**Background**
Workshops and loading yards run welders and compressors from a wall point. Today the fused isolator and the socket are often separate, so people pull plugs under load or open a live box. We need a three-pole fusible safety switch with an interlocked socket outlet, as one wall unit. It is a middle-priced industrial product, 3,000 a year.

**Goals**
- Carry and switch 60 A at 600 V AC, 60 Hz; withstand 10 kA with the fuses fitted.
- Make and break at a speed that the operator's hand cannot slow.
- Show a visible open gap of at least 15 mm in every pole.
- With the switch on, the door and the plug stay held; the door resists a 200 N pull at its free edge. With the door open or no plug home, the switch cannot be turned on. A skilled person can release the door with a tool.
- Lock off with a padlock (8 mm shackle).
- Operating effort at most 120 N; the handle survives 200 N at its end. About ten operations a day.
- Door opens at least 140 degrees, for changing fuses.

**Constraints**
- At most 310 mm wide, 650 mm high and 200 mm out from the wall, over everything, with the door and the socket closed and the handle anywhere in its travel. At most 12 kg, for one fitter.
- Wall bolts M6 or 1/4 inch, the outer pair 180 mm apart across.
- Supply through 1 inch conduit from above; copper wire, 14 to 3 AWG.
- Fuses: class H or R, 60 A 600 V (ferrule 27.0 mm, length 139.7 mm); convertible on site to class J (60.3 mm long).
- Plug: IEC 60309, 63 A, three poles and earth, 600 V, earth at 5 h.
- Dust and drips indoors, rain outdoors: enclosure types 3R, 5 and 12. Insulation to UL 98.

# The design

**What the limits leave room for**

The wall space is narrow and tall, so the current should run straight down: supply at the top, switch, fuses, socket at the bottom. Fuses beside the switch would add three more poles at 41.3 mm, or 124 mm. On a unit 282 mm wide that makes 406 mm, against 310 allowed. A socket on the left wall would add about 130 mm and fails too. Below the box it costs only height.

The height adds up from the bottom: 79 mm to bend the outgoing leads, 23 for the load lugs, 127 between fuse clips, 26.5 up to the blade axis, 54.5 to the top of the line lugs and 106 to bend the supply wires. With the floor and the top, 1.5 mm each, the box is 419 mm high. It is 224 wide: the poles, a wiring duct on their left, and a mechanism case 24.5 mm thick against the right wall.

**A break that can be seen**

Enclosed contacts would be smaller, but the user could not see them. I use three knife blades on one moulded rotor, turning 60 degrees. Each blade is silvered copper, 14 x 3 mm: 60 A over 42 mm² is 1.4 A/mm². The narrowest neck is in the line jaw, 13.8 x 1.2 mm, at 3.6 A/mm². The jaw is CuCr1Zr, which conducts well and still springs.

Open, a blade stands about 25 mm from its jaw. The nearest line-side and load-side metal is fixed: the jaw's plate and the hinge strap, 18.5 mm apart.

Line lugs and jaws stay live with the switch off, and a shield left to the installer could be forgotten. So a 3 mm arc shield comes fitted over them, clear to keep the gap visible and slotted for blades and barriers. One screw holds it and comes out for wiring.

Bases, rotor and socket insert are glass-filled polyester (BMC), which resists tracking and heat. Barriers moulded into the bases part the poles.

**Taking the speed out of the hand**

A spring tied straight to the rotor is simplest, but the blades leave the jaws in roughly the first 10 degrees of opening, long before any dead centre. A slow hand would draw the arc.

So there is lost motion in two places. The handle turns 115 degrees. Its drive cam pushes a pin on a separate spring cam, which floats 56 degrees relative to the handle. The pin turns 126 degrees and runs idle for 66 of them in a slot in the rotor cam. It crosses dead centre 84 degrees into closing, with the blades still clear of the jaws. In opening it crosses after 42 degrees, before the rotor has moved.

The toggle spring is 94 mm long free, 86 fitted and 64 at dead centre, at about 18 N/mm: 145 N rising to 540 N. The worst effort comes about 45 degrees before dead centre: 400 N on an 18 mm arm is 7.2 N m, or 63 N at the middle of the grip, 114 mm out. With friction I estimate 80 to 90 N.

Drive cam, rotor cam and pin strike each other at every operation, so they are case-hardened 16MnCr5.

**Door and switch guard each other**

A sprung hook drops 22 degrees when the switch goes on and laps a catch on the door by about 5 mm. A slotted screw beside the handle lifts it for inspection. With the door open, a sprung pawl sits in a notch of the drive cam; a finger on the shut door lifts it out.

Pulling 200 N at the door's edge puts 210 N on the catch. It acts 13.5 mm from the heel of the catch's 15 x 3 mm foot and bends it to about 127 MPa, with some twist on top. A foot 2 mm thick would see 285 MPa, a thin margin, as S355 yields at 355 MPa.

**The plug as a key**

A limit switch would need a coil and a control supply. A rod needs neither. The rotor cam pushes an 8 mm rod down 20 mm through the box floor. A sprung slider in the socket housing covers its way by default. The plug's rim moves the slider aside, which draws a claw behind the plug's key and lines up a window. The rod then passes and holds the claw there.

**Keeping weight and weather out**

The box is 1.5 mm steel. At 2.5 mm, its 0.37 m² of sheet would add 2.9 kg to 10.0 kg and break the 12 kg limit. The door is drawn in one piece: closed corners and a stiff panel. Its foam gasket is squeezed from 6 to 4 mm. Catch and finger have their feet inside it; under it, the finger's foot would lift it by 2.5 mm. O-rings seal the two spindles in the right wall. The hinge pins stand 4.5 mm outside the box, so the door swings to 187 degrees. A drain screw comes out for outdoor use.

**Processes for 3,000 a year**

- Walls, brackets, cams, handle and lock plate are laser-cut and bent where needed: no dedicated tools, and one bend radius serves most of the box. The bottom wall is punched, because the turret also forms its collars.
- Clips, blades, jaws and hinge leaves run to thousands and are stamped. The clips' spring-temper strip asks for bends of about twice its thickness.
- The polyester parts are compression moulded, the bases round brass nuts. They need draft, coring from behind and no undercuts.
- Mechanism case, pullers, grip and socket cap are injection moulded, the case with snaps. The grip is moulded round the handle's straight end, which alone would not key it. A core pin leaves a hole through both, and a 4 mm spring pin pressed into the handle there holds the grip.
- The arc shield needs no mould: it is milled from clear polycarbonate sheet, and the lip that it still needs can be bent from the same sheet.
- The receptacle housing is die-cast A380, its barrel cored from both ends.

**Bought parts**

The bought screws, rivets, washers, weld studs, O-rings, moulding nuts and the terminals' set screws are standard sizes. Each current-carrying screw joint in the bases has a brass nut and a conical washer, so the clamp does not depend on plastic. A 15 mm washer under the handle's screw laps the handle by 1.95 mm a side; the screw's own flange would lap it by only 0.35 mm.

**Order of assembly**

1. Weld and coat the box and the door.
2. Build the mechanism in its cover, snap the case shut and set it in the box. Fit seals, lock plate and handle, then rotor cam and rod.
3. Build the line base with jaws, rotor and upper clips; slide it sideways into the rotor cam and screw it down.
4. Wire the socket insert on the bench, where a key reaches its terminals. Fit it to the housing and bolt the housing under the box.
5. Slide the load base down over the three leads and clamp them.
6. Fit arc shield, cap, door and latches; test interlocks, continuity and insulation.

**Check against the brief**

- Size: met. 282 wide and 581 high; the handle swings out to 180 mm from the wall.
- Mass: met, 10.0 kg by calculation.
- Visible gap: missed. With the handle off it is 18.5 mm at the closest metal, 25 mm at the blade. But if the handle is held just past the snap point in opening, the blade can stop about 11 mm clear.
- Hand-independent make and break: to be tested, with the arc and 10 kA. The lost motion provides it as long as the spring overcomes the drag of the jaws.
- 60 A heating, UL 98 insulation, enclosure types: to be tested.
- Effort: to be tested, estimated 80 to 90 N.
- 200 N on the handle: to be tested. At the handle stops, 421 N on a 38 mm arm bends the lock plate's 32 x 4 mm section to about 190 MPa. A 3 mm plate would see about 330 MPa, which is thin against 355. With the door open, the same 200 N puts about 1.4 kN on the pawl; its plastic post has still to be calculated for that.
- Door held against 200 N: to be tested, for the catch's foot, its weld to the 1.5 mm door and the hook's plastic bearings.
- Plug fit, interlocks and tool release: to be tested with a real plug. The claw closes at most 11 mm behind the plug's rim, so a key that reaches further back would jam it, and the claw would have to sit lower.
- Padlock: met. A fin lies over the handle in the off position, and 9.5 mm holes in line through both take the 8 mm shackle. With the padlock on, 200 N at the handle's end puts 409 N on the fin. On a 46 mm arm that bends its 32 x 4 mm root to about 220 MPa, against 355.
- Door: met, 187 degrees.
- Wall bolts, conduit and wire: met. 8 mm holes 180 apart, a 35 mm hole, lug bores of 7 mm.
- Fuses: met for class H and R, with 141.2 mm between end stops. Class J: not met yet. The load base moves up 79.4 mm, but it then needs leads 80 mm longer, which aren't in the model. They must come as a kit, fitted with the socket insert out, or the first leads must be long enough for both.
- Ten operations a day: to be tested. The toggle spring reaches about 830 MPa in shear before any allowance for curvature, and about 1130 MPa with it. Its wire grade and fatigue life at that stress must be worked out first.
- Cost: not costed.

Weak spots I must still close:

- Line lugs and jaws stay live behind the arc shield with the switch off. Past its upper edge the way down to each lug is about 15 mm wide, enough for a 12 mm test finger. The shield needs a lip there that leaves room only for the wires; the model has none so far. Whether a finger can reach them past its slots or the lip is to be tested.
- If the toggle spring breaks, the handle still draws the blades out, but only 2 to 3 mm clear. The drive cam's horns and a longer throw, added at the off end to keep the upper latch free, must be worked out, so that the blades stand 15 mm clear both then and with the handle held just past the snap point.
The model below is still without the lip, the new drive cam and the longer throw. All three must be in it before release, since they keep hands from live metal.

design.py (build123d, millimetres) builds the pieces and their assembly, and ends with product, the parts list, where each made piece names the folder of its shop programs. Its other words: bodies: what moves as one, the first standing still; joins: how the copies of a body hold; joints: a tree, each at 0 in the pose drawn; after: joints that move first; holds_by: the pair that keeps a setting, or hand, or load; lifted: off the floor for this move; stops: copies that meet at the end of a range; loops: pins that close a linkage; followers: pushed along until they touch; springs: their two ends; order: each copy with the way it comes from, and how far; show: about six seconds of the product at work; stands: false if it is held, hung or bolted down; mounted: what a wall, door or bench holds; along: threaded on before the wire is fixed; pushed: stays until it is moved on; yearly: how many are made in a year; spec: the ratings, loads, sizes and flows of such a product; turn: leaves its place by turning; tools: tool points with their payload; harnesses: wires and cables with their ends, holds and runs, cut to length. Part 1 of 3:

FILE: design.py
from math import acos, asin, atan2, copysign, cos, degrees, radians, sin, tan

from build123d import *


# Enclosure. x runs from the left wall, depth from the back, height from the bottom wall.
WIDTH, DEPTH, HEIGHT = 224, 122, 419
SHEET, PLATE, LAP, RIM = 1.5, 2, 18, 7
CORNER = 2 * SHEET  # outside radius of the bends
CONDUIT, CONDUIT_D = (WIDTH / 2, -41), 35  # for 1 inch trade-size conduit
OUTLET, OUTLET_D, DRAIN, ROD_BOSS = Vector(116, -42), 62, (40, -62), 3
BOLTS = [(x, y) for x in (76.5, 208) for y in (-62, -12)]
PAN_X, PAN_Z, PAN_T, DIMPLE, TAP_COLLAR = (19, 217), (48, 335), 3, 2, 1.5
PAN = SHEET + DIMPLE + PAN_T  # depth of the pan's face
DIMPLES = [(x, z) for x in (54, 188) for z in (63.5, 284.5)]
SPARE_HOLES = [(37, 317.5), (49, 265), (37, 146), (37, 59)]
BRACKET_W, BRACKET_PITCH, BRACKET_OUT, BRACKET_DOWN, BRACKET_EDGE = 204, 90, 15, 92, 14
# Hinges, latches and door
PIN_OUT, HINGE_DEPTH, HINGE_Z, HINGE_L = 4.5, 107, (72, 347), 38
KNUCKLE_L, KNUCKLE_R, CURL, CURL_END, LEAF_KICK = 17, 1.6, 260, 1.6, 20
LATCH_DEPTH, LATCH_Z, LATCH_W, LATCH_L = 72, (53, 366), 48, 43
LATCH_LEAN, LATCH_OPEN, ROLL_R = 13, 60, 4
DOOR_W, DOOR_H = WIDTH + 2 * (PIN_OUT - KNUCKLE_R + SHEET), 428
DOOR_SKIRT, DOOR_R, DOOR_OPEN = 16, 6, 160
DOOR_PRESSED, PAWL_PRESSED = DOOR_OPEN + 0.15, 12  # while the latches pass over centre
PANEL_W, PANEL_H, PANEL_R, PANEL_RISE, PANEL_SLOPE = 172, 328, 40, 17, 55
GASKET_W, GASKET_T, SQUEEZE = 14, 6, 2
DOOR = DEPTH + GASKET_T - SQUEEZE  # depth of the shut door's inner face
STUDS, PANEL_RIVETS = [(88, 21), (128, 21)], [(WIDTH / 2, 159), (WIDTH / 2, 274)]
CATCH_X, CATCH_Z, CATCH_T, FINGER_X, FINGER_T = 196, 282.5, 3, 209, 2.5
# Bases
MID, POLE = 123.2, 41.3  # the poles are 1 5/8 inch apart
POLES = (-POLE, 0, POLE)
LINE_Z, LOAD_Z = (206, 326), (79.5, 119)
FLOOR, FOOT, BARRIER, BARRIER_H, CHAMBER_H = 3, 4, 3.1, 60, 40
NUT_D, NUT_L, CONE_T = 8, 8, 1.2  # moulded-in M5 nuts and conical washers of the joints that carry current
LINE_FIXINGS = [(0, 193), (-POLE + 11, 274), (POLE + 11, 274)]
LOAD_FIXINGS = [(-POLE / 2, 73.5), (POLE / 2, 73.5)]
SHIELD_BOSS, SHIELD_T, GROUND = (11.5, 276), 3, (49.5, 110)
# Current path
AXIS_DEPTH, AXIS_Z, BLADE_OPEN, ROTOR_TURN = 39, 257, 38, 60
ROTOR_R, NECK_R, BOSS_H = 12, 8, 28
JOURNAL_R, SQUARE, PILOT_D, POCKET_H = 10, 15, 10, 9
BLADE_X, BLADE_T, BLADE_W, BLADE_L = -8.3, 3, 14, 61
BEVEL_W, BEVEL_L, BEVEL_DROP = 3, 22, 0.6  # on the edge that enters the jaw
STRAP_T, STRAP_W, RIVET_D, RIVET_TAIL = 1.5, 18, 5, 3.5
JAW_SEAT, JAW_T, JAW_Z = 19, 1.2, (301, 316)
JAW_SCREW, LINE_SCREW = (-9, 289), (10.5, 288.5)
FERRULE, UPPER_Z, LOWER_Z, CLASS_J_SHIFT = 27, 230.5, 103.5, 79.4  # UL 248 class H, R and J fuses, 60 A 600 V
CLIP_SEAT, CLIP_T, CLIP_L, CLIP_NECK, FUSE_H = 26, 1.2, 19, (12.7, 31.1), 23
FUSE_ROOM = 141.2  # between the clips' end stops
CLIP_WIRE, CLIP_WIRE_R, CLIP_WIRE_LEG, CLIP_WIRE_DROP, CLIP_WIRE_SPLAY = 1.6, 3.2, 21, 28, 1.8
LUG_W, LUG_H, LUG_TANG, LUG_REACH = 12, 18, 3, 17
LUG_BORE, LUG_TAP = 7, 12  # takes 14 to 3 AWG
LUG_WIRE = LUG_TANG + LUG_BORE / 2 + 0.5  # height of the wire's axis
PULLER_Z, PULLER_W, PULLER_T, PULLER_KNEES, PULLER_LEAN = 211, 34, 4, [(-26, 0), (-39, 20.5)], 28
PULLER_LIFT, STEM_W, TOE_W, TOE_L = 10.5, 16, 10, 12.5
# Mechanism case, in its own plane: u toward the door and v upward from the rotor's axis
SEAM_X, CASE_X, CASE_WALL = 211, 198, 2
CASE_FRONT, CASE_BACK, CASE_TOP, CASE_BOTTOM = 44, PAN - AXIS_DEPTH, 65, -147
CASE_OUTLINE = [(CASE_FRONT, CASE_TOP), (CASE_BACK, CASE_TOP), (CASE_BACK, -72), (-3, CASE_BOTTOM), (CASE_FRONT, CASE_BOTTOM)]
CASE_H, COVER_H = SEAM_X - CASE_X, WIDTH - SHEET - SEAM_X
SNAPS, SNAP_W, BARB_AT = (18, -55, -121), 8, 3
PIVOT, PIVOT_D, ROD_X, ROD_D = Vector(24, -100), 13, 192, 8
# Toggle, interlocks and handle
CASE_SCREWS = [(-21, 45), (-21, -55)]
SHAFT_D, SHAFT_FLATS, SHAFT_TAP, SHAFT_PILOT, COLLAR_T, PILOT_L = 16, 11, 12, PILOT_D - 0.1, 2.1, 16
SEAL_CORD, GLAND = 2, 2.9
CAM_X, CAM_T, CAM_R, HORN_R = WIDTH - SHEET - CASE_WALL - COLLAR_T - 0.2, 3, 21, 24
SPRING_CAM_X, SPRING_CAM_T, PIN_NECK, PIN_NECK_L = CAM_X - CAM_T - 0.2, 6, 9, 2.6
TOGGLE_X = SPRING_CAM_X - SPRING_CAM_T - PIN_NECK_L / 2
ROTOR_CAM_X, ROTOR_CAM_T, ROTOR_CAM_R = CASE_X - 0.2, 4, 30
CRANK, PIN_D, PIN_FIT, PIN_TAIL, PIN_SINK = 22, 8, 0.03, 6, 8.5
THROW, LAG, LEAD = 115, 16, 40  # the spring cam floats from LAG behind the handle to LEAD ahead of it
TOGGLE_TURN, DEAD_CENTRE = 126, 84  # the blades meet the jaws 33 degrees past dead centre, and are struck out of them 24 past it
PIN_OFF = degrees(atan2(PIVOT.Y, PIVOT.X)) - DEAD_CENTRE
GUIDE_W, GUIDE_SHOULDER, GUIDE_PIN, PIVOT_R, PIVOT_FLAT = 8.5, 13, 3, 9.5, 4
TOGGLE_D, TOGGLE_WIRE, SPRING_D, SPRING_WIRE, SPRING_L = 14.6, 2.7, 6, 0.6, 15
HOOK_AT, HOOK_SEAT, HOOK_STOP, HOOK_DROP = Vector(14, 38), Vector(9, 53), (33, 42.7), 22
HOOK_SPRING_D, HOOK_SPRING_WIRE, HOOK_TAIL_W = 7, 0.8, 6
OVERRIDE_D, OVERRIDE_FLATS, OVERRIDE_PILOT, OVERRIDE_SLOT = 8, 6, 5, 1.5
PAWL_AT, PAWL_SEAT, PAWL_PAD, PAWL_POST, PAWL_LIFT = Vector(34, -22), Vector(24, 17), Vector(43, -41), 9, 10
PAWL_NOTCH, NOTCH_R = (14, 50), 18
ROD_CRANK, ROD_END, ROD_FLAT, ROD_EYE, ROD_CHAMFER = 20, -53.5, 45.5, 8.5, 1.5
ROD_OFF = 180 - ROTOR_TURN / 2
CAM_EDGES = (ROD_OFF - 20, PIN_OFF + 360 + TOGGLE_TURN - ROTOR_TURN + 22)
LOCK_T, LOCK_STUD = 4, (48, -15)
HANDLE_X, HANDLE_OFF, HANDLE_HUB, SCREW_WASHER_T = WIDTH + LOCK_T + 0.5, -75, 30, 1.2
HANDLE_T, HANDLE_W, HANDLE_L, HANDLE_SET, HANDLE_BEND = 4, 24, 139, 32, 60
GRIP_L, GRIP_T, GRIP_PIN, PADLOCK_AT, PADLOCK_D = 50, 11, 4, 68, 9.5
# Receptacle housing
SOCKET, HOUSING_X, HOUSING_W, HOUSING_R, HOUSING_WALL = Vector(134, -53), (51, 221), 100, 12, 3.5
KNEE_Z, STEP_Z, STEP_W = -20, -36.5, 1.5
SPONGE_T, SEAL_T = 3, 2  # the flange and cap gaskets, free and squeezed
# IEC 60309 socket, 63 A, three poles and earth, 600 V: earth at 5 h, keyway to the right
PLUG_BORE, KEYWAY_W, KEYWAY_R, INSERT_D, CONTACT_CIRCLE, EARTH_ANGLE = 70.5, 7, 38.5, 59, 36.5, -30
BARREL_D, UNDER_Z, WAIST_Z, MOUTH_Z = 81, -79, -102, -128  # deep enough for the leads to cross and bend under the box
INSERT_FLANGE, INSERT_SCREWS, SHROUD_H = 5, [Vector(36, 35.5), Vector(-36, -35.5)], 18
PHASE, EARTH = (8, 30, 15, 15, 13), (10, 38, 22, 11, 10)  # pin, depth of the sleeve; length, diameter and flats of the tail: earth makes first
SLEEVE_WALL, SLEEVE_FLOOR, SLIT_W, SLIT_L = 1.5, 10, 1, 22.5
WELL_D, WELL_L, BOND_T, BOND_W = LUG_BORE, 12, 0.5, 11
PILLAR_NECK, PILLAR_SCREW, PILLAR_SCREW_L, SHROUD_D, ENTRY_D = 2, 6, 8, 21, 10  # the phase contacts' screw terminals
# Receptacle leads L1, L2 and L3, from the left pole
VOLTS, AMPS, LEAD_WIRE, LEAD_SINK = 600, 60, "AWG4 black", 2  # each end is pushed in until its insulation meets the terminal
# free length, and the points in the box that each is bent through: L1 crosses behind L2, and L3 passes under the strap's arch
LEADS = [(143, [(133, -34, -11), (103, -32, -1), (91, -34, 22)]), (119, [(110, -45, 8)]), (138, [(121, -57, -10), (126, -43, 5), (153, -34, 38)])]
# Plug interlock and sprung cap, from the socket's axis
SLIDER_Z, SLIDER_SEAT, SLIDER_PEGS, PEG_D, SLIDER_TRAVEL, SLIDER_SEATED = -57, Vector(-60, 12), (-46, 57), 6, 5.5, 4.8
WINDOW_D, FEELER_R, CLAW_R, CLAW_W, CLAW_Z = ROD_D + 0.4, 30, 40, 16, -68
CAP_D, CAP_T, CAP_W, CAP_HINGE, CAP_PIN, CAP_PIN_L, CAP_OPEN = 86, 3, 35, Vector(-48, 0, 5), 4, 44, 100
COIL_D, COIL_WIRE, COIL_PITCH, COIL_ANGLE, COIL_LEG, COIL_LEAN = 7, 1.4, 1.5, 14 * 360 + 63, 14, 24


def polar(r, angle):
    return Vector(r * cos(radians(angle)), r * sin(radians(angle)))


PIN_AT, ROD_AT = polar(CRANK, PIN_OFF), polar(ROD_CRANK, ROD_OFF)
ROD_U, ROD_SLOT = (ROD_AT.X - ROD_CRANK) / 2, (PIN_D + 1.3 + ROD_CRANK + ROD_AT.X, PIN_D + 0.6)
ROD_Y = -AXIS_DEPTH - ROD_U
ROD_L = AXIS_Z + ROD_AT.Y + ROD_EYE - ROD_END
TOGGLE_L = (PIVOT - PIN_AT).length - GUIDE_SHOULDER - PIVOT_FLAT
GUIDE_STOP = (PIVOT - PIN_AT).length + PIVOT_R + GUIDE_PIN / 2 + 1
HOOK_TAIL = HOOK_AT + polar(16, 280)
STRAP_SEAT = CLIP_SEAT - 2 * STRAP_T
LINE_NUTS = [(x + LINE_SCREW[0], LINE_SCREW[1], JAW_SEAT - PAN) for x in POLES] + [(x, UPPER_Z, STRAP_SEAT - PAN) for x in POLES]
LOAD_NUTS = [(x, LOWER_Z, CLIP_SEAT - PAN) for x in POLES]
INSERT_SEAT, CAP_Z = SLIDER_Z + PLATE + 0.3, MOUTH_Z - SEAL_T
INSERT_L, SHOULDER_Z = INSERT_SEAT - MOUTH_Z, INSERT_SEAT + INSERT_FLANGE - 0.2
EARTH_AT, *CONTACTS = [polar(CONTACT_CIRCLE / 2, EARTH_ANGLE + a) for a in (0, 90, 180, 270)]  # IEC 60309: earth, L1, L2, L3 run clockwise on the socket's face
SLEEVES = [(EARTH_AT, EARTH)] + [(at, PHASE) for at in CONTACTS]
EARTH_POST = SOCKET + EARTH_AT + (0, 0, SHOULDER_Z + EARTH[2])
PILLAR_TOP = PHASE[1] + SLEEVE_FLOOR + PHASE[2]
PILLAR_TAP = Pos(0, 0, PILLAR_TOP - WELL_L / 2) * Rot(-90, 0, 0)
CAP_AXIS = SOCKET + CAP_HINGE + (0, 0, CAP_Z)
CUT, UP = Mode.SUBTRACT, (Align.CENTER, Align.CENTER, Align.MIN)


# Features that the pieces share; some return a face or a part, the others work on the open BuildPart.
def outline(points, r=0):
    """A polygon with rounded corners, run counterclockwise."""
    points = [Vector(p) for p in points]
    if sum(a.cross(b).Z for a, b in zip(points, points[1:] + points[:1])) < 0:
        points.reverse()
    face = Face(Wire.make_polygon(points))
    return face.fillet_2d(r, face.vertices()) if r else face


def rect(x0, x1, y0, y1, r=0):
    return outline([(x0, y0), (x1, y0), (x1, y1), (x0, y1)], r)


def disc(at, d):
    return Face(Wire.make_circle(d / 2, Plane(Vector(at))))


def sector(r, start, end):
    with BuildSketch() as s:
        with BuildLine():
            arc = CenterArc((0, 0), r, start, end - start)
            Polyline(arc @ 1, (0, 0), arc @ 0)
        make_face()
    return s.face()


def pad(face, z0, z1, draft=0, mode=Mode.ADD):
    """Extrudes a face from z0 to z1, narrowing by the draft."""
    face = face.moved(Pos(0, 0, z0))
    return extrude(face if z1 > z0 else -face, abs(z1 - z0), taper=draft, mode=mode)


def holes(places, d, z0=-10, z1=10):
    for place in places:
        pad(disc(place, d), z0, z1, mode=CUT)


def cored(places, d, mouth, end, draft=0.6):
    """Holes that a mould's pins form: d across at the mouth."""
    for place in places:
        pad(disc(place, d), mouth, end, draft, CUT)


def flatted(d, flats):
    """A circle with two flats, square to x."""
    with BuildSketch() as s:
        Circle(d / 2)
        Rectangle(flats, d + 1, mode=Mode.INTERSECT)
    return s.face()


def turned(profile, mode=Mode.ADD):
    """Revolves (radius, z) points about z."""
    revolve(outline(profile).rotate(Axis.X, 90), Axis.Z, mode=mode)


def flange(start, end, t, *run):
    """Carries a sheet on from an edge (the sheet lies to its left) by lengths and (angle, inside radius) bends."""
    start, end = Vector(start), Vector(end)
    plane = Plane((start + end) / 2 + (0, 0, t / 2), end - start, (end - start).cross(Vector(0, 0, 1)))
    for step in run:
        section = Face.make_rect((end - start).length, t, plane)
        if isinstance(step, tuple):
            angle, side = abs(step[0]), 1 if step[0] > 0 else -1
            axis = Axis(plane.origin + plane.y_dir * side * (step[1] + t / 2), plane.x_dir * -side)
            revolve(section, axis, angle)
            spin = Axis((0, 0, 0), axis.direction)
            plane = Plane(axis.position + (plane.origin - axis.position).rotate(spin, angle), plane.x_dir, plane.z_dir.rotate(spin, angle))
        else:
            extrude(section, step, plane.z_dir)
            plane = plane.offset(step)


def tube(outside, inside, length):
    with BuildPart() as p:
        Cylinder(outside / 2, length, align=UP)
        Cylinder(inside / 2, length, align=UP, mode=CUT)
    return p.part


# Enclosure
def make_wrapper():
    top = HEIGHT - CORNER
    with BuildPart() as p:
        pad(rect(CORNER, WIDTH - CORNER, 0, top), 0, SHEET)
        pad(rect(2 * CORNER, WIDTH - 2 * CORNER, top, HEIGHT - SHEET), 0, SHEET)
        flange((WIDTH - CORNER, 0), (WIDTH - CORNER, top), SHEET, (90, SHEET), DEPTH - CORNER)
        flange((CORNER, top), (CORNER, 0), SHEET, (90, SHEET), DEPTH - 2 * CORNER, (90, SHEET), RIM - CORNER)
        with BuildSketch(Plane((WIDTH, AXIS_Z, AXIS_DEPTH), (0, 0, 1), (-1, 0, 0))):  # shaft and screw holes
            Circle(SHAFT_D / 2 + 0.25)
            with Locations(HOOK_AT):
                Circle(OVERRIDE_D / 2 + 0.25)
            with Locations(*CASE_SCREWS):
                Circle(2.75)
        extrude(amount=SHEET, mode=CUT)
    return p.part


def make_top_wall():
    left, right = SHEET, WIDTH - SHEET
    with BuildPart() as p:
        pad(rect(left, right, -DEPTH, 0), 0, SHEET)
        for edge in ((left, 0), (left, -DEPTH)), ((right, -DEPTH), (right, 0)):
            flange(*edge, SHEET, (-90, SHEET), LAP - CORNER)
        holes([CONDUIT], CONDUIT_D)
    return p.part


def emboss(at, d, h, t):
    """A round dimple with walls at 45 degrees, up or (h negative) down."""
    near, far = (t, 0) if h > 0 else (0, t)
    pad(disc(at, d + 2 * abs(h)), near, near + h, 45)
    pad(disc(at, d + 2 * abs(h)), far, far + h, 45, CUT)


def collar(at, d, h, t):
    """A hole with a drawn collar, up or (h negative) down."""
    pad(disc(at, d + t), min(h, 0), t + max(h, 0))
    holes([at], d)


def bottom_tray():
    left, right, back = SHEET + CORNER, WIDTH - SHEET - CORNER, -SHEET - CORNER
    with BuildPart() as p:
        pad(rect(left, right, -DEPTH, back), 0, SHEET)
        pad(rect(0, RIM + 0.2, -DEPTH, CORNER - DEPTH), 0, SHEET, mode=CUT)
        for edge in ((left, back), (left, CORNER - DEPTH)), ((right, -DEPTH), (right, back)), ((right, back), (left, back)):
            flange(*edge, SHEET, (90, SHEET), LAP - CORNER)
    return p.part


def make_bottom_wall():
    with BuildPart() as p:
        add(bottom_tray())
        collar(OUTLET, OUTLET_D, 3, SHEET)
        collar(DRAIN, 6, TAP_COLLAR, SHEET)
        emboss((ROD_X, ROD_Y), 14, ROD_BOSS, SHEET)
        holes([(ROD_X, ROD_Y)], ROD_D + 0.6)
        holes(BOLTS, 6.6)
    return p.part


PAN_TAPS = [(MID + x, z) for x, z in LINE_FIXINGS + LOAD_FIXINGS]
PAN_TAPS += [(MID + x, z + CLASS_J_SHIFT - dz) for x, z in LOAD_FIXINGS for dz in (0, 16.5)]  # the load base is screwed to the upper pair for class J fuses, and then takes leads 80 longer


def make_pan():
    with BuildPart() as p:
        pad(rect(*PAN_X, *PAN_Z), 0, PAN_T)
        for at in DIMPLES:
            emboss(at, 11, -DIMPLE, PAN_T)
        for at in PAN_TAPS:
            collar(at, 4, -TAP_COLLAR, PAN_T)
        collar(GROUND, 5, -TAP_COLLAR, PAN_T)
        holes(SPARE_HOLES, 5)
    return p.part


def make_upper_bracket():
    with BuildPart() as p:  # holes for M6 or 1/4 inch bolts
        pad(rect(-BRACKET_W / 2, BRACKET_W / 2, -2 * LAP, BRACKET_OUT + BRACKET_EDGE, 5), 0, PLATE)
        holes([(i * BRACKET_PITCH, BRACKET_OUT) for i in (-1, 0, 1)], 8)
    return p.part


LOWER_BOLTS = [Vector(BRACKET_PITCH, BRACKET_OUT), Vector(-BRACKET_PITCH, BRACKET_DOWN)]


def make_lower_bracket():
    half, short, long = BRACKET_W / 2, BRACKET_OUT + BRACKET_EDGE, BRACKET_DOWN + BRACKET_EDGE
    with BuildPart() as p:  # a key reaches one bolt beside the receptacle housing and one below it
        pad(outline([(-half, -2 * LAP), (half, -2 * LAP), (half, short), (0, short), (0, long), (-half, long)], 5), 0, PLATE)
        holes(LOWER_BOLTS, 8)
    return p.part


def door_form(inset):
    """The solid under the door's outer (inset 0) or inner (inset SHEET) skin; z = 0 is the inner face."""
    face, shift = SHEET - inset, inset * tan(radians(90 - PANEL_SLOPE) / 2)
    w, h, pw, ph = DOOR_W / 2 - inset, DOOR_H / 2 - inset, PANEL_W / 2 - shift, PANEL_H / 2 - shift
    with BuildPart() as p:
        pad(rect(-w, w, -h, h, DOOR_R - inset), SHEET - DOOR_SKIRT, face)
        fillet(p.edges().group_by(Axis.Z)[-1], 3 * SHEET - inset)
        pad(rect(-pw, pw, -ph, ph, PANEL_R - shift), face, face + PANEL_RISE, PANEL_SLOPE)
        fillet(p.faces().filter_by(Plane.XY).sort_by(Axis.Z)[1].inner_wires()[0].edges(), 10 + inset)
        fillet(p.edges().group_by(Axis.Z)[-1], 14 - inset)
    return p.part


def on_door(points):
    return [(x - WIDTH / 2, z - HEIGHT / 2) for x, z in points]


def make_door():
    with BuildPart() as p:
        add(door_form(0))
        add(door_form(SHEET), mode=CUT)
        holes(on_door(PANEL_RIVETS), 3.1, 0, 2 * PANEL_RISE)
    return p.part


def make_door_gasket():
    w, h = DOOR_W / 2 - SHEET - 1, DOOR_H / 2 - SHEET - 1
    with BuildPart() as p:  # EPDM sponge, squeezed by a third
        pad(rect(-w, w, -h, h, 4), 0, GASKET_T)
        pad(rect(GASKET_W - w, w - GASKET_W, GASKET_W - h, h - GASKET_W, 1), 0, GASKET_T, mode=CUT)
    return p.part


def make_door_catch():
    with BuildPart() as p:  # z points into the box
        pad(rect(0, 25, 0, 10), 0, CATCH_T)
        flange((0, 0), (25, 0), CATCH_T, (90, CATCH_T), 27.5, (-90, CATCH_T), 7)
        pad(rect(15, 25, -7, 10), 0, 10, mode=CUT)  # clears the gasket
    return p.part


def make_door_finger():
    pressed, t = PAWL_AT + (PAWL_PAD - (4, 0) - PAWL_AT).rotate(Axis.Z, -PAWL_LIFT), FINGER_T
    with BuildPart() as p:  # lifts the pawl as the door shuts
        pad(rect(-9, -t, -4.5, 4.5), 0, t)  # the foot lies inside the gasket
        flange((-t, -4.5), (-t, 4.5), t, (90, t), DOOR - AXIS_DEPTH - pressed.X - 4 - 4.5 * t, (-90, 1.5 * t), 4.6)
    return p.part


LEAF_RISE = (PIN_OUT - (KNUCKLE_R + SHEET) * cos(radians(LEAF_KICK)) - CORNER * (1 - cos(radians(LEAF_KICK)))) / sin(radians(LEAF_KICK))


def make_box_leaf():
    start = -LEAF_RISE * cos(radians(LEAF_KICK)) + (KNUCKLE_R - SHEET) * sin(radians(LEAF_KICK))
    with BuildPart() as p:  # the pin lies along y over the origin
        pad(rect(start - 16, start, -KNUCKLE_L / 2, KNUCKLE_L / 2), 0, SHEET)
        flange((start, -KNUCKLE_L / 2), (start, KNUCKLE_L / 2), SHEET, (LEAF_KICK, SHEET), LEAF_RISE, (CURL, KNUCKLE_R), CURL_END)
    return p.part


def forked_leaf(length):
    """A leaf with two knuckles that straddle the box leaf's."""
    gap = KNUCKLE_L / 2 + 0.3
    pad(rect(-length, 0, -HINGE_L / 2, HINGE_L / 2), 0, SHEET)
    pad(rect(-4, 0, -gap, gap), 0, SHEET, mode=CUT)
    for y0, y1 in (-HINGE_L / 2, -gap), (gap, HINGE_L / 2):
        flange((0, y0), (0, y1), SHEET, (CURL, KNUCKLE_R), CURL_END)


def make_door_leaf():
    with BuildPart() as p:
        forked_leaf(DOOR - GASKET_T - HINGE_DEPTH)
    return p.part


def make_latch():
    with BuildPart() as p:  # its roll rides over the keeper's edge, and the gasket pulls it home
        forked_leaf(12)
        pad(outline([(-12, -HINGE_L / 2), (-12, HINGE_L / 2), (-30, LATCH_W / 2), (-LATCH_L, LATCH_W / 2), (-LATCH_L, -LATCH_W / 2), (-30, -LATCH_W / 2)]), 0, SHEET)
        flange((-LATCH_L, LATCH_W / 2), (-LATCH_L, -LATCH_W / 2), SHEET, (270 + LATCH_LEAN, ROLL_R), CURL_END)
    return p.part


def make_keeper():
    with BuildPart() as p:  # the ledge's face is x = 0
        pad(rect(-13.5, -1, -LATCH_W / 2, LATCH_W / 2), 0, SHEET)
        flange((-1, -LATCH_W / 2), (-1, LATCH_W / 2), SHEET, (90, 1), 7.2)
    return p.part


# Current path. The bases have x from the middle pole, y the height in the box and z from the pan.
def wall(x0, x1, y0, y1, top):
    pad(rect(x0, x1, y0, y1), 0, top, 0.5)


def across(face, x, width, mode=CUT):
    """Extrudes a (y, z) face along x, about x."""
    extrude(Plane.YZ.offset(x) * face, width / 2, both=True, mode=mode)


def saddle(r):
    """The notch in a barrier that the rotor lies in."""
    z = AXIS_DEPTH - PAN
    with BuildSketch() as s:
        with BuildLine():
            arc = CenterArc((AXIS_Z, z), r, 187, 166)
            Polyline(arc @ 0, arc @ 0 + polar(32, 97), arc @ 1 + polar(32, 83), arc @ 1)
        make_face()
    return s.face()


def nut_seats(places):
    for x, y, top in places:
        holes([(x, y)], NUT_D, top - NUT_L, top)


def make_line_base():
    (y0, y1), edge, half = LINE_Z, 1.5 * POLE, BARRIER / 2
    jaw_seat, strap_seat, chamber = JAW_SEAT - PAN, STRAP_SEAT - PAN, CHAMBER_H
    with BuildPart() as p:
        for x in (-POLE / 2, POLE / 2):  # barriers between the poles, falling toward the line end
            wall(x - half, x + half, y0 - 6, y1, BARRIER_H)
            across(outline([(y1 - 3, chamber), (y1 + 1, chamber), (y1 + 1, BARRIER_H), (292, BARRIER_H)]), x, 4)
            across(saddle(NECK_R + 1.3), x, 4)
        for x, r in (-edge, ROTOR_R), (edge, JOURNAL_R):
            wall(x - half, x + half, y0, y1, BARRIER_H)
            across(saddle(r + 0.3), x, 4)
        wall(-edge, edge, y0, y1, FLOOR)
        wall(-9.5, 9.5, 188, y0 + 1, FOOT)
        for x in (-8.2, 8.2):
            wall(x - 1.3, x + 1.3, 188, y0 + 1, 12)
        for x in POLES:
            left, right = x - POLE / 2, x + POLE / 2
            wall(left, right, 279.5, y1, jaw_seat)
            wall(left, x + 4.2, y1 - 3, y1, chamber)  # arc chamber round the jaw, with its vent notch and ejector pads
            wall(x + 1.5, x + 4.2, 296.5, y1, chamber)
            wall(x - 0.5, right, 279, 281.8, chamber)
            pad(rect(x - 15, x - 8.5, y1 - 4, y1 + 1), chamber, chamber - 5, 1, CUT)
            for at in (x - 18, y1 - 2.5), (x + 1.5, y1 - 2.5), (x + 11, 280.3):
                pad(disc(at, 4.2), 0, chamber, 0.5)
            wall(x + LINE_SCREW[0] + LUG_W / 2 + 0.3, right, 298, 312, jaw_seat + 5)  # keeps the lug from turning
            wall(left, right, y0, 245, strap_seat)
            wall(left, x - STRAP_W / 2 - 0.2, 242.3, 245, 36)
            wall(x + STRAP_W / 2 + 0.2, right, 242.3, 245, 36)
            # guide of the fuse puller, and coring from behind
            pad(rect(x - STEM_W / 2 - 0.35, x + STEM_W / 2 + 0.35, PULLER_Z - 2.35, PULLER_Z + 2.35), strap_seat, FLOOR, 0.5, CUT)
            pad(rect(x - TOE_W / 2 - 0.4, x + TOE_W / 2 + 0.4, PULLER_Z, PULLER_Z + TOE_L + 0.4), strap_seat, FLOOR, 0.5, CUT)
            for side in (-1, 1):
                pad(rect(x + side * 8.5, x + side * 18.5, 217, 241, 1.5), 0, strap_seat - 4, 1, CUT)
            pad(rect(x - 18, x + 18, 295, y1 - 4, 1.5), 0, jaw_seat - 4, 1, CUT)
            cored([Vector(JAW_SCREW) + (x, 0)], 3, jaw_seat, FLOOR)
        for side in (-1, 1):  # take the load base's fins when it is set for class J fuses
            pad(rect(side * (POLE / 2 - half - 0.1), side * (POLE / 2 - half - 3), y0 - 1, y0 + 3), strap_seat, 0, 0.5, CUT)
        pad(disc(SHIELD_BOSS, 9), 0, chamber, 0.5)  # boss for an arc shield's screw
        cored([SHIELD_BOSS], 3, chamber, chamber - 12)
        for at in LINE_FIXINGS[1:]:
            pad(disc(at, 11), 0, FOOT)
        cored(LINE_FIXINGS, 5, FOOT, 0)
        nut_seats(LINE_NUTS)
    return p.part


def make_load_base():
    (y0, y1), edge, half, seat = LOAD_Z, 1.5 * POLE, BARRIER / 2, CLIP_SEAT - PAN
    with BuildPart() as p:
        wall(-edge, edge, y1 - BARRIER, y1, BARRIER_H - 4)
        for x in POLES:  # cradles for the fuse bodies
            with BuildSketch(Plane.XZ.offset(-y1)):
                with BuildLine():
                    arc = CenterArc((x, seat + FUSE_H), FERRULE / 2 + 2, 186, 168)
                    Polyline(arc @ 0, arc @ 0 + polar(22, 96), arc @ 1 + polar(22, 84), arc @ 1)
                make_face()
            extrude(amount=BARRIER, mode=CUT)
        wall(-edge, edge, y0, y1, seat)
        for x in (-edge, edge):
            wall(x - half, x + half, y0, y1, BARRIER_H)
        for x, y in LOAD_FIXINGS:
            wall(x - half, x + half, y0, y1, BARRIER_H)
            for side, reach in (-1, 10), (1, 5):  # fins lap the line base's barrier when set for class J fuses
                fin = x + side * copysign(half + 1.5, x)
                wall(fin - 1.1, fin + 1.1, y1 - 2, y1 + reach, BARRIER_H - 4)
            wall(x - 8.5, x + 8.5, y - 7, y0 + 1, FOOT)
            wall(x - 8.5, x + 8.5, y0, y0 + 3, 44)
            for side in (-1, 1):
                wall(x + side * 5.7, x + side * 8.5, y - 7, y0 + 1, seat)
        for x in POLES:
            for side in (-1, 1):  # ribs that keep lug and clip from turning, and coring from behind
                pad(rect(x + side * (LUG_W / 2 + 0.3), x + side * (LUG_W / 2 + 3.3), y0 + 1, LOWER_Z - CLIP_L / 2 - 0.3), seat, seat + 4, 0.5)
                pad(rect(x + side * 7, x + side * 18.5, y0 + 4, y1 - 4, 1.5), 0, seat - 4, 1, CUT)
            pad(rect(x - 10, x + 10, y0 + 4, LOWER_Z - 7), 0, seat - 4, 1, CUT)
        for x0, x1, top in (-10.2, -6.5, 12.5), (-8, 8, 8), (6.5, 10.2, 12.5):  # passes over the line base's foot
            pad(rect(x0, x1, LOWER_Z + 4.6, y1 + 1), 0, top, 0.5, CUT)
        cored(LOAD_FIXINGS, 5, FOOT, 0)
        nut_seats(LOAD_NUTS)
    return p.part


def make_arc_shield():
    y0, y1, half = 270, LINE_Z[1], BARRIER / 2
    with BuildPart() as p:  # lies on the arc chambers; the barriers pass through it and keep it from turning
        pad(rect(-60, 60, y0, y1 + 12, 1.5), 0, SHIELD_T)
        for x in (-POLE / 2, POLE / 2):
            pad(rect(x - half, x + half, y0 - 5, y1 - 1, 1), 0, SHIELD_T, mode=CUT)
        for x in POLES:  # room for the rotor's boss, and a slot for the blade
            blade = x + BLADE_X
            pad(rect(x - POLE / 2, blade + 7.5, y0 - 5, 288, 1.5), 0, SHIELD_T, mode=CUT)
            pad(rect(blade - 3, blade + 3, y0, 320, 2.5), 0, SHIELD_T, mode=CUT)
        holes([SHIELD_BOSS], 4)
    return p.part


def rotor_pocket(x):
    with BuildPart() as p:  # room for the hinge's ears and rivet
        pad(rect(x - 5.9, x + 5.1, -8, 14), -ROTOR_R, POCKET_H, 1)
    return p.part


def make_rotor():
    left, right, cam = -1.5 * POLE - 2, 1.5 * POLE - 2.5, ROTOR_CAM_X - ROTOR_CAM_T - MID
    end = cam + ROTOR_CAM_T
    grooves = [(x + dx, r) for x, half, floor in ((left + 3.5, 0.9, ROTOR_R - 1), (-POLE / 2, 1.9, NECK_R + 1), (POLE / 2, 1.9, NECK_R + 1))
               for dx, r in ((-half, ROTOR_R), (0.2 - half, floor), (half - 0.2, floor), (half, ROTOR_R))]
    with BuildPart() as p:  # the axis is x, the blades point along z
        revolve(outline([(left - 0.2, 0), (left, ROTOR_R), *grooves, (right, ROTOR_R), (right + 0.2, JOURNAL_R), (end - 0.1, JOURNAL_R),
                         (end, PILOT_D / 2), (end + 3.8, PILOT_D / 2), (end + 3.9, 0)]), Axis.X)
        for angle in range(45, 360, 90):  # square for the rotor cam
            across(Rot(0, 0, angle) * rect(SQUARE / 2, SQUARE, -SQUARE, SQUARE), end, 2 * ROTOR_CAM_T)
        with BuildSketch():
            with Locations(*[(x + BLADE_X, 0) for x in POLES]):
                RectangleRounded(12.5, 22.5, 5)
        extrude(amount=BOSS_H, taper=2)
        fillet(p.edges(Select.NEW), 3)
        for x in POLES:
            blade = x + BLADE_X
            add(rotor_pocket(blade), mode=CUT)
            thick, wide = BLADE_T / 2 + 0.3, BLADE_W / 2 + 0.3  # the blade has play in its slot and is kept by its rivet
            pad(rect(blade - thick, blade + thick, -wide, wide), POCKET_H, BOSS_H, 0.5, CUT)
            for y in (-6, 0, 6):
                pad(rect(x + 1, x + 15, y - 1.9, y + 1.9, 1.5), ROTOR_R, -6, 1, CUT)
    return p.part


def make_blade(bevelled=True):
    with BuildPart() as p:
        pad(rect(0, BLADE_L, -BLADE_W / 2, BLADE_W / 2), 0, BLADE_T)
        fillet(p.edges().filter_by(Axis.Z).group_by(Axis.X)[-1], 1.5)
        pad(disc((0, 0), BLADE_W), 0, BLADE_T)
        holes([(0, 0)], RIVET_D + 0.2)
        for face, edge in [(0, BEVEL_DROP), (BLADE_T, BLADE_T - BEVEL_DROP)] if bevelled else []:
            across(outline([(BLADE_W / 2 - BEVEL_W, face), (BLADE_W / 2, face), (BLADE_W / 2, edge)]), BLADE_L, 2 * BEVEL_L)
    return p.part


def hinge_strap(ear, seat, hole):
    """Lies under the upper clip at the depth seat; its ear has its left face at x = ear."""
    root, y, half, rise = ear + 2 * STRAP_T, AXIS_Z - UPPER_Z, STRAP_W / 2, AXIS_DEPTH - seat
    with BuildPart() as p:
        pad(rect(-half, half, -CLIP_L / 2, CLIP_L / 2 + 1, 1.5), 0, STRAP_T)
        pad(rect(root, half, 0, y + BLADE_W / 2), 0, STRAP_T)
        flange((root, y + BLADE_W / 2), (root, y - BLADE_W / 2), STRAP_T, (90, STRAP_T), rise + BLADE_W / 2 - 2 * STRAP_T)
        fillet(p.edges().filter_by(Axis.X).group_by(Axis.Z)[-1], BLADE_W / 2 - 0.5)
        across(disc((y, rise), hole), ear, STRAP_W)
        holes([(0, 0)], 5.5)
    return p.part


def make_hinge_contact():
    return hinge_strap(BLADE_X + BLADE_T / 2, STRAP_SEAT + STRAP_T, RIVET_TAIL + 0.1)  # carries the rivet


def make_hinge_cheek():
    return hinge_strap(BLADE_X - BLADE_T / 2 - STRAP_T, STRAP_SEAT, RIVET_D + 0.2)  # the wave washer and a fault current press it on the blade


def rivet_profile(d, grip, tail):
    """(radius, z) of a shoulder rivet; z = 0 is its shoulder. The tail is as set, or the blank of the same volume."""
    r, top = d / 2, -grip - 1.5
    return [(0, top), (r + 2, top), (r + 2, -grip), (r, -grip), (r, 0), (tail[0][0], 0), *tail, (0, tail[-1][1])]


def shoulder_rivet_profile(upset):
    r, head, height = RIVET_TAIL / 2, RIVET_D / 2 + 0.1, 1.2
    tail = [(r, STRAP_T), (head, STRAP_T), (head, STRAP_T + height)] if upset else [(r, STRAP_T + height * (head / r) ** 2)]
    return rivet_profile(RIVET_D, BLADE_T + STRAP_T + 0.7, tail)


def make_shoulder_rivet(upset=True):
    with BuildPart() as p:  # the blade's pivot
        turned(shoulder_rivet_profile(upset))
    return p.part


def crank_rivet_profile(upset):
    r, head = PIN_TAIL / 2, PIN_SINK / 2
    tail = [(r, ROTOR_CAM_T + r - head), (head, ROTOR_CAM_T)] if upset else [(r, ROTOR_CAM_T + (head / r - 1) ** 2 * (head + 2 * r) / 3)]
    return rivet_profile(PIN_D, 0.4 * ROD_D + 0.5, tail)


def make_crank_rivet(upset=True):
    with BuildPart() as p:  # drives the interlock rod, and is riveted flush
        turned(crank_rivet_profile(upset))
    return p.part


def make_line_jaw():
    (y0, y1), floor, r, lean = JAW_Z, 7.2, 1, radians(26)
    leg = (floor + r * cos(lean) - BLADE_T / 2 - (r + JAW_T) * (1 - cos(lean))) / sin(lean)
    with BuildPart() as p:  # the legs are bent further than they sit, and press on the blade
        pad(rect(-17, 17, 282.5, 296.3, 1.5), 0, JAW_T)
        pad(rect(BLADE_X - floor, BLADE_X + floor, 290, y1), 0, JAW_T)
        for edge in ((BLADE_X + floor, y0), (BLADE_X + floor, y1)), ((BLADE_X - floor, y1), (BLADE_X - floor, y0)):
            flange(*edge, JAW_T, (90 + degrees(lean), r), leg, (-50, r), 3)
        holes([LINE_SCREW], 5.5)
        holes([JAW_SCREW], 4)
    return p.part


def make_fuse_clip():
    floor, r, half = 10.5, 2 * CLIP_T, CLIP_L / 2
    stop = (FUSE_ROOM - UPPER_Z + LOWER_Z) / 2 - 1.5 * r
    with BuildPart() as p:  # the fuse lies along y and ends toward +y
        pad(rect(-floor, floor, -half, half), 0, CLIP_T)
        for side in (-1, 1):
            flange((side * floor, -side * half), (side * floor, side * half), CLIP_T, (105, r), 8.5, (-45, r), 1.3, (54, FERRULE / 2), 1.3, (-57, r), 3)
            pad(rect(side * 4.5, side * (floor - 0.2), stop, half), 0, CLIP_T, mode=CUT)  # end stops beside the lug's tang
            flange((side * 7.4 + 1.2, stop), (side * 7.4 - 1.2, stop), CLIP_T, (90, 1.5 * r), 11)
        with BuildSketch(Plane.XZ):  # a slit in each seat
            with Locations((0, FUSE_H)):
                add([sector(FERRULE / 2 + 2, a - 23, a + 23) for a in (-3, 183)])
        extrude(amount=-2, mode=CUT)
        holes([(0, 0)], 5.5)
    return p.part


def clip_spring_path():
    tip, z, y = CLIP_NECK[0] + CLIP_WIRE / 2 - 0.3, CLIP_NECK[1], CLIP_L / 2 + CLIP_WIRE_R
    x = tip + CLIP_WIRE_SPLAY
    return [(-tip, y - CLIP_WIRE_LEG, z), (-x, y, z), (0, y, z - x * tan(radians(CLIP_WIRE_DROP))), (x, y, z), (tip, y - CLIP_WIRE_LEG, z)]


def make_clip_spring():
    with BuildPart() as p:  # only its tips squeeze the clip's neck, so the legs give as the fuse passes
        with BuildLine() as path:
            FilletPolyline(*clip_spring_path(), radius=CLIP_WIRE_R)
        with BuildSketch(Plane(clip_spring_path()[0], z_dir=(0, 1, 0))):
            Circle(CLIP_WIRE / 2)
        sweep(path=path.wire())
    return p.part


def lug_section():
    near, far = LUG_REACH - LUG_W / 2, LUG_REACH + LUG_W / 2
    return [(-6, 0), (far, 0), (far, LUG_H), (near, LUG_H), (near, LUG_TANG), (-6, LUG_TANG)]


def ground_lug_section():
    half = lug_section()[1:-1]
    return half + [(-y, z) for y, z in reversed(half)]


def wire_screw_hole(y):
    holes([(0, y)], 8, LUG_H - LUG_TAP, LUG_H)
    holes([(0, y)], 6.8, LUG_H - LUG_TAP - 2, LUG_H)


def make_lug():
    with BuildPart() as p:
        across(outline(lug_section()), 0, LUG_W, Mode.ADD)
        with Locations((0, LUG_REACH, LUG_WIRE)):
            Cylinder(LUG_BORE / 2, LUG_W, rotation=(90, 0, 0), mode=CUT)
        wire_screw_hole(LUG_REACH)
        holes([(0, 0)], 5.5)
    return p.part


def make_ground_lug():
    with BuildPart() as p:
        across(outline(ground_lug_section()), 0, LUG_W, Mode.ADD)
        for y in (-LUG_REACH, LUG_REACH):
            across(disc((y, LUG_WIRE), LUG_BORE), 0, LUG_W)
            wire_screw_hole(y)
        holes([(0, 0)], 5.5)
    return p.part


PULLER_STEM = CLIP_SEAT + FUSE_H - (FERRULE + PULLER_T) / 2 - 0.5 - PAN - FLOOR  # pushed home, the bar lies just behind the fuse


def puller_leg(x, end=3.5):
    """The centre line of a leg: straight until it has passed the clip's lips, then cranked over them."""
    with BuildLine() as path:
        FilletPolyline((0, 0), *PULLER_KNEES, polar(end, 180 - PULLER_LEAN) + PULLER_KNEES[-1], radius=10)
    return Plane.YZ.offset(x) * path.wire()


def make_fuse_puller():
    half, r = PULLER_W / 2, PULLER_T / 2
    left, right = puller_leg(-half), puller_leg(half)
    with BuildPart() as p:  # the bar lies along x at the origin, the stem along y
        with BuildLine():
            add([left, right])
            TangentArc(left @ 1, right @ 1, tangent=left % 1)
        with BuildSketch(Plane((-half, 0, 0), z_dir=(0, -1, 0))):
            Circle(r - 0.1)
        sweep()
        pad(rect(-half - r, half + r, -r, r + 2), -r, r)
        for x in (-half, half):  # lugs toward the clip
            pad(rect(x - r, x + r, -r, r), r, 9, 0.5)
        pad(rect(-STEM_W / 2, STEM_W / 2, 0, PULLER_STEM), -r, r)
        pad(rect(-TOE_W / 2, TOE_W / 2, PULLER_STEM - 3, PULLER_STEM), r, TOE_L, 0.5)  # stops under the hinge cheek
    return p.part


# Mechanism. Its pieces have x = u, y = v, and z toward the left wall.
def case_block(height):
    with BuildPart() as p:
        pad(outline(CASE_OUTLINE, 3), 0, height, 1)
    return p.part


def case_shell(height):
    add(case_block(height))
    inside = Face(outline(CASE_OUTLINE, 3).outer_wire().offset_2d(-CASE_WALL))
    pad(inside, 0, height - CASE_WALL * height / abs(height), 1, CUT)


def make_mechanism_housing():
    floor, lever, front = CASE_H - CASE_WALL, SEAM_X - CAM_X + CAM_T + 0.2, CASE_FRONT
    with BuildPart() as p:  # z = 0 is the seam
        case_shell(CASE_H)
        pad(rect(front - 4, front + 1, PAWL_PAD.Y - 6.5, PAWL_PAD.Y + 6.5), 0, 3, mode=CUT)
        for v in SNAPS:
            for side in (-1, 1):
                pad(rect(front - 4, front + 1, v + side * SNAP_W / 2, v + side * (SNAP_W / 2 + 1.6)), 0, floor - 1, 1, CUT)
            tab = [(front - CASE_WALL, 0), (front, 0), (front, -BARB_AT), (front + 0.8, -BARB_AT), (front + 0.8, -BARB_AT - 0.6), (front - 0.6, -7), (front - 1.7, -7)]
            extrude(Plane.XZ.offset(-v) * outline(tab), SNAP_W / 2, both=True)
        # ledge and gussets that meet the line base, a fork that guides the rod, and a foot on the pan
        fork, back, ledge = ROD_D / 2 + 0.1, CASE_BACK + 0.3, CASE_H + 10.8
        for u0, u1, v in (-10, 42, 62), (14, 42, 25), (-9, 34, -52), (ROD_U + fork, 22, -58.2):
            pad(rect(u0, u1, v - 1, v + 1), CASE_H, ledge, 1)
            extrude(Plane.XZ.offset(-v) * outline([(u1, CASE_H + 0.5), (u1, ledge), (u1 - 16, ledge)]), 1, both=True, mode=CUT)
        for u0, u1, v0, v1 in (17, 19, 25, 62), (15, 17, -52.5, -32), (back, ROD_U - fork, -59.5, -57), (back, back + 2.5, -70, -58):
            pad(rect(u0, u1, v0, v1), CASE_H, ledge, 1)
        pad(rect(17, 19, 2, 25), CASE_H, CASE_H + 4, 1)
        # the rotor's two stops, ribbed bearings, screw bosses and the rib that keeps the pawl on its post
        for angle, side in (CAM_EDGES[0], -1), (CAM_EDGES[1] + ROTOR_TURN, 1):
            pad(Rot(0, 0, angle) * rect(16, 29, 0, side * 7, 1), CASE_H, CASE_H + 4, 0.5)
            pad(Rot(0, 0, angle) * rect(18.4, 26.6, side * 2.4, side * 4.6, 0.8), CASE_H + 4, CASE_H, 0.5, CUT)
        for u, v, _ in HOOK_AT, Vector(CASE_SCREWS[0]):
            pad(outline([(-0.9, 0), (0.9, 0), (u + 0.9, v), (u - 0.9, v)]), floor, floor - 6, 0.5)
        for at, d, top in ((0, 0), SHAFT_PILOT, SEAM_X - SPRING_CAM_X + SPRING_CAM_T + 0.2), (HOOK_AT, OVERRIDE_PILOT, lever):
            pad(disc(at, d + 5), floor, top, 1)
            cored([at], d + 0.6, top, CASE_H)
        for at in CASE_SCREWS:
            pad(disc(at, 10), floor, CASE_WALL - COVER_H, 0.5)
            cored([at], 4.1, CASE_WALL - COVER_H, floor)
        pad(rect(PAWL_AT.X - 1, front - 2.3, PAWL_AT.Y - 1, PAWL_AT.Y + 1), floor, lever, 0.5)
        pad(rect(PAWL_AT.X, front - 1, PAWL_AT.Y - 1, PAWL_AT.Y + 1), floor, 0, 0.5)
        holes([PIVOT], PIVOT_D + 0.3, floor, CASE_H)
        with BuildSketch(Plane.XY.offset(floor)):
            SlotArc(Edge.make_circle(CRANK, start_angle=PIN_OFF - 3, end_angle=PIN_OFF + TOGGLE_TURN + 1), PIN_D + 1)
        extrude(amount=CASE_WALL, mode=CUT)
    return p.part

def make_mechanism_cover():
    floor, lever, front, band = CASE_WALL - COVER_H, SEAM_X - CAM_X, CASE_FRONT, 0.1 - BARB_AT
    with BuildPart() as p:
        case_shell(-COVER_H)
        for v0, v1 in (37, CASE_TOP - 2.2), (PAWL_PAD.Y - 6.5, PAWL_PAD.Y + 6.5), *[(v - 5.5, v + 5.5) for v in SNAPS]:
            pad(rect(front - 4, front + 1, v0, v1), 0, floor, 1, CUT)
        for v0, v1 in (PAWL_PAD.Y + 6.5, 37), (-136, PAWL_PAD.Y - 6.5):  # bands over the seam, which the snaps catch
            pad(rect(front + 0.15, front + 2, v0, v1), band, 2)
            pad(rect(front - 1, front + 1, v0, v1), band, 0)
        for v in SNAPS:
            pad(rect(front - 4, front + 0.15, v - 5.5, v + 5.5), 0, band, mode=CUT)
        for v in (-84, -132):
            pad(rect(front + 0.15, front + 3, v - 4, v + 4), band, 3)
        # sockets for the housing's bosses, the pawl's post, the hook's stop and a pocket for each spring
        for at in CASE_SCREWS:
            pad(disc(at, 12.2), floor, floor + 2.5)
            holes([at], 9.8, floor, floor + 2.5)
        pad(disc(PAWL_AT, 2 * PAWL_POST), floor, lever - 0.1)
        pad(disc(PAWL_AT, PAWL_POST), floor, lever + CAM_T - 0.1)
        holes([PAWL_AT], 4, floor, 0)
        pad(disc(HOOK_STOP, 5), floor, lever + CAM_T)
        holes([HOOK_STOP], 2, floor, 0)
        for seat, way, d in (HOOK_SEAT, -1, HOOK_SPRING_D), (PAWL_SEAT, 1, SPRING_D):
            end, half = seat.X + way * SPRING_L, d / 2 + 0.5
            pad(rect(end + 2 * way, end - 4 * way, seat.Y - half - 2, seat.Y + half + 2), floor, -1, 0.5)
            pad(rect(end + 0.04 * way, end - 6 * way, seat.Y - half, seat.Y + half), -1, floor, 0.5, CUT)
        for at, d in ((0, 0), SHAFT_D + 0.2), (HOOK_AT, OVERRIDE_D + 0.2), (PIVOT, PIVOT_D + 0.3), *[(at, 5.5) for at in CASE_SCREWS]:
            holes([at], d, -COVER_H, floor)
    return p.part


def spindle_profile(d, pilot, end):
    """Pilot, cam seat, collar and journal; z = 0 is the cam's outer face, and z points out of the box."""
    return [(pilot / 2 - 0.5, -PILOT_L), (pilot / 2, 0.5 - PILOT_L), (pilot / 2, -CAM_T), (d / 2, -CAM_T), (d / 2, 0),
            (d / 2 + 1.5, 0), (d / 2 + 1.5, COLLAR_T), (d / 2, COLLAR_T), (d / 2, end - 0.4), (d / 2 - 0.4, end)]


SHAFT_END, OVERRIDE_END = HANDLE_X + HANDLE_T - 0.2 - CAM_X, WIDTH + LOCK_T + OVERRIDE_SLOT - CAM_X


def spindle(d, flats, pilot, end, seats):
    turned([(0, -PILOT_L), *spindle_profile(d, pilot, end), (0, end)])
    for z0, z1 in seats:
        for side in (-1, 1):
            pad(rect(side * flats / 2, side * d, -d, d), z0, z1, mode=CUT)


def make_shaft():
    with BuildPart() as p:  # keyed to the drive cam; the spring cam turns freely on its pilot
        spindle(SHAFT_D, SHAFT_FLATS, SHAFT_PILOT, SHAFT_END, [(-CAM_T, 0), (HANDLE_X - CAM_X, SHAFT_END)])
        holes([(0, 0)], 5, SHAFT_END - SHAFT_TAP, SHAFT_END)
        holes([(0, 0)], 4.2, SHAFT_END - SHAFT_TAP - 2, SHAFT_END)
    return p.part


def make_override_screw():
    with BuildPart() as p:  # turned clockwise, it lifts the hook
        spindle(OVERRIDE_D, OVERRIDE_FLATS, OVERRIDE_PILOT, OVERRIDE_END, [(-CAM_T, 0)])
        pad(rect(-OVERRIDE_SLOT / 2, OVERRIDE_SLOT / 2, -OVERRIDE_D, OVERRIDE_D), OVERRIDE_END - OVERRIDE_SLOT, OVERRIDE_END, mode=CUT)
    return p.part


def make_drive_cam():
    half = degrees(asin((PIN_D + PIN_FIT) / 2 / CRANK))
    start, end = PIN_OFF - LAG - half, PIN_OFF + LEAD + half
    with BuildPart() as p:  # one horn pushes the pin over dead centre, and the pin flies on toward the other
        with BuildSketch() as s:
            Circle(CAM_R)
            add(sector(HORN_R, *PAWL_NOTCH), mode=CUT)
            Circle(NOTCH_R)
            add(sector(HOOK_TAIL.length - HOOK_TAIL_W / 2, PAWL_NOTCH[1], 75))  # lobe that lifts the hook
            add(sector(HORN_R, start - 20, end + 20))
            add(sector(HORN_R + 1, start, end), mode=CUT)
            Circle(CRANK - PIN_D / 2 - 1)
            fillet(s.vertices().filter_by(lambda v: abs(v.Y) > 0.1), 0.5)
            add(flatted(SHAFT_D + 0.15, SHAFT_FLATS + 0.1), rotation=HANDLE_OFF, mode=CUT)
        extrude(amount=CAM_T)
    return p.part


def make_spring_cam(drilled=True):
    with BuildPart() as p:  # the toggle spring's crank
        with BuildSketch():
            SlotCenterPoint(PIN_AT / 2, PIN_AT, 18)
        extrude(amount=SPRING_CAM_T)
        if drilled:
            holes([(0, 0)], PILOT_D)
            holes([PIN_AT], PIN_D)
    return p.part


PIN_SEAT = SPRING_CAM_T + CAM_T


def drive_pin_profile(stock=0):
    """z = 0 is the spring cam's inner face; the guide's eye lies between it and the collar."""
    r, seat, end = PIN_D / 2, (PIN_D + PIN_FIT) / 2 + stock, SPRING_CAM_X - SPRING_CAM_T - ROTOR_CAM_X + ROTOR_CAM_T - 0.4
    return [(seat - 0.3, -PIN_SEAT), (seat, 0.3 - PIN_SEAT), (seat, 0), (PIN_NECK / 2, 0), (PIN_NECK / 2, PIN_NECK_L),
            (r + 2, PIN_NECK_L), (r + 2, PIN_NECK_L + 1.5), (r, PIN_NECK_L + 1.5), (r, end - 0.3), (r - 0.3, end)]


def make_drive_pin():
    profile = drive_pin_profile()
    with BuildPart() as p:  # pressed through the spring cam, with an end in each of the other cams
        turned([(0, profile[0][1]), *profile, (0, profile[-1][1])])
    return p.part


def make_rotor_cam(drilled=True):
    with BuildPart() as p:  # its slot lets the handle charge the spring while the blades stay in the jaws, or well clear of them
        with BuildSketch() as s:
            Circle(15)
            add(sector(ROTOR_CAM_R, *CAM_EDGES))
            fillet(s.vertices().filter_by(lambda v: Vector(v).length > 20), 2)
            SlotArc(Edge.make_circle(CRANK, start_angle=PIN_OFF + 0.5, end_angle=PIN_OFF + TOGGLE_TURN - ROTOR_TURN - 0.5), PIN_D + 0.4, mode=CUT)
            RectangleRounded(SQUARE + 0.1, SQUARE + 0.1, 0.8, rotation=BLADE_OPEN + 45, mode=CUT)
        extrude(amount=ROTOR_CAM_T)
        if drilled:
            holes([ROD_AT], PIN_TAIL + 0.1)
            pad(disc(ROD_AT, PIN_SINK), 0, 2, 45, CUT)
    return p.part


def make_spring_guide(drilled=True):
    with BuildPart() as p:  # a cross pin keeps spring and pivot on it until they are in the case
        with BuildSketch():
            Circle(7.5)
            add(rect(0, GUIDE_SHOULDER, -7.5, 7.5))
            add(rect(0, GUIDE_STOP + 5, -GUIDE_W / 2, GUIDE_W / 2, 3))
        extrude(amount=PLATE)
        holes([(0, 0)], PIN_NECK + 0.25)
        if drilled:
            holes([(GUIDE_STOP, 0)], GUIDE_PIN)
    return p.part
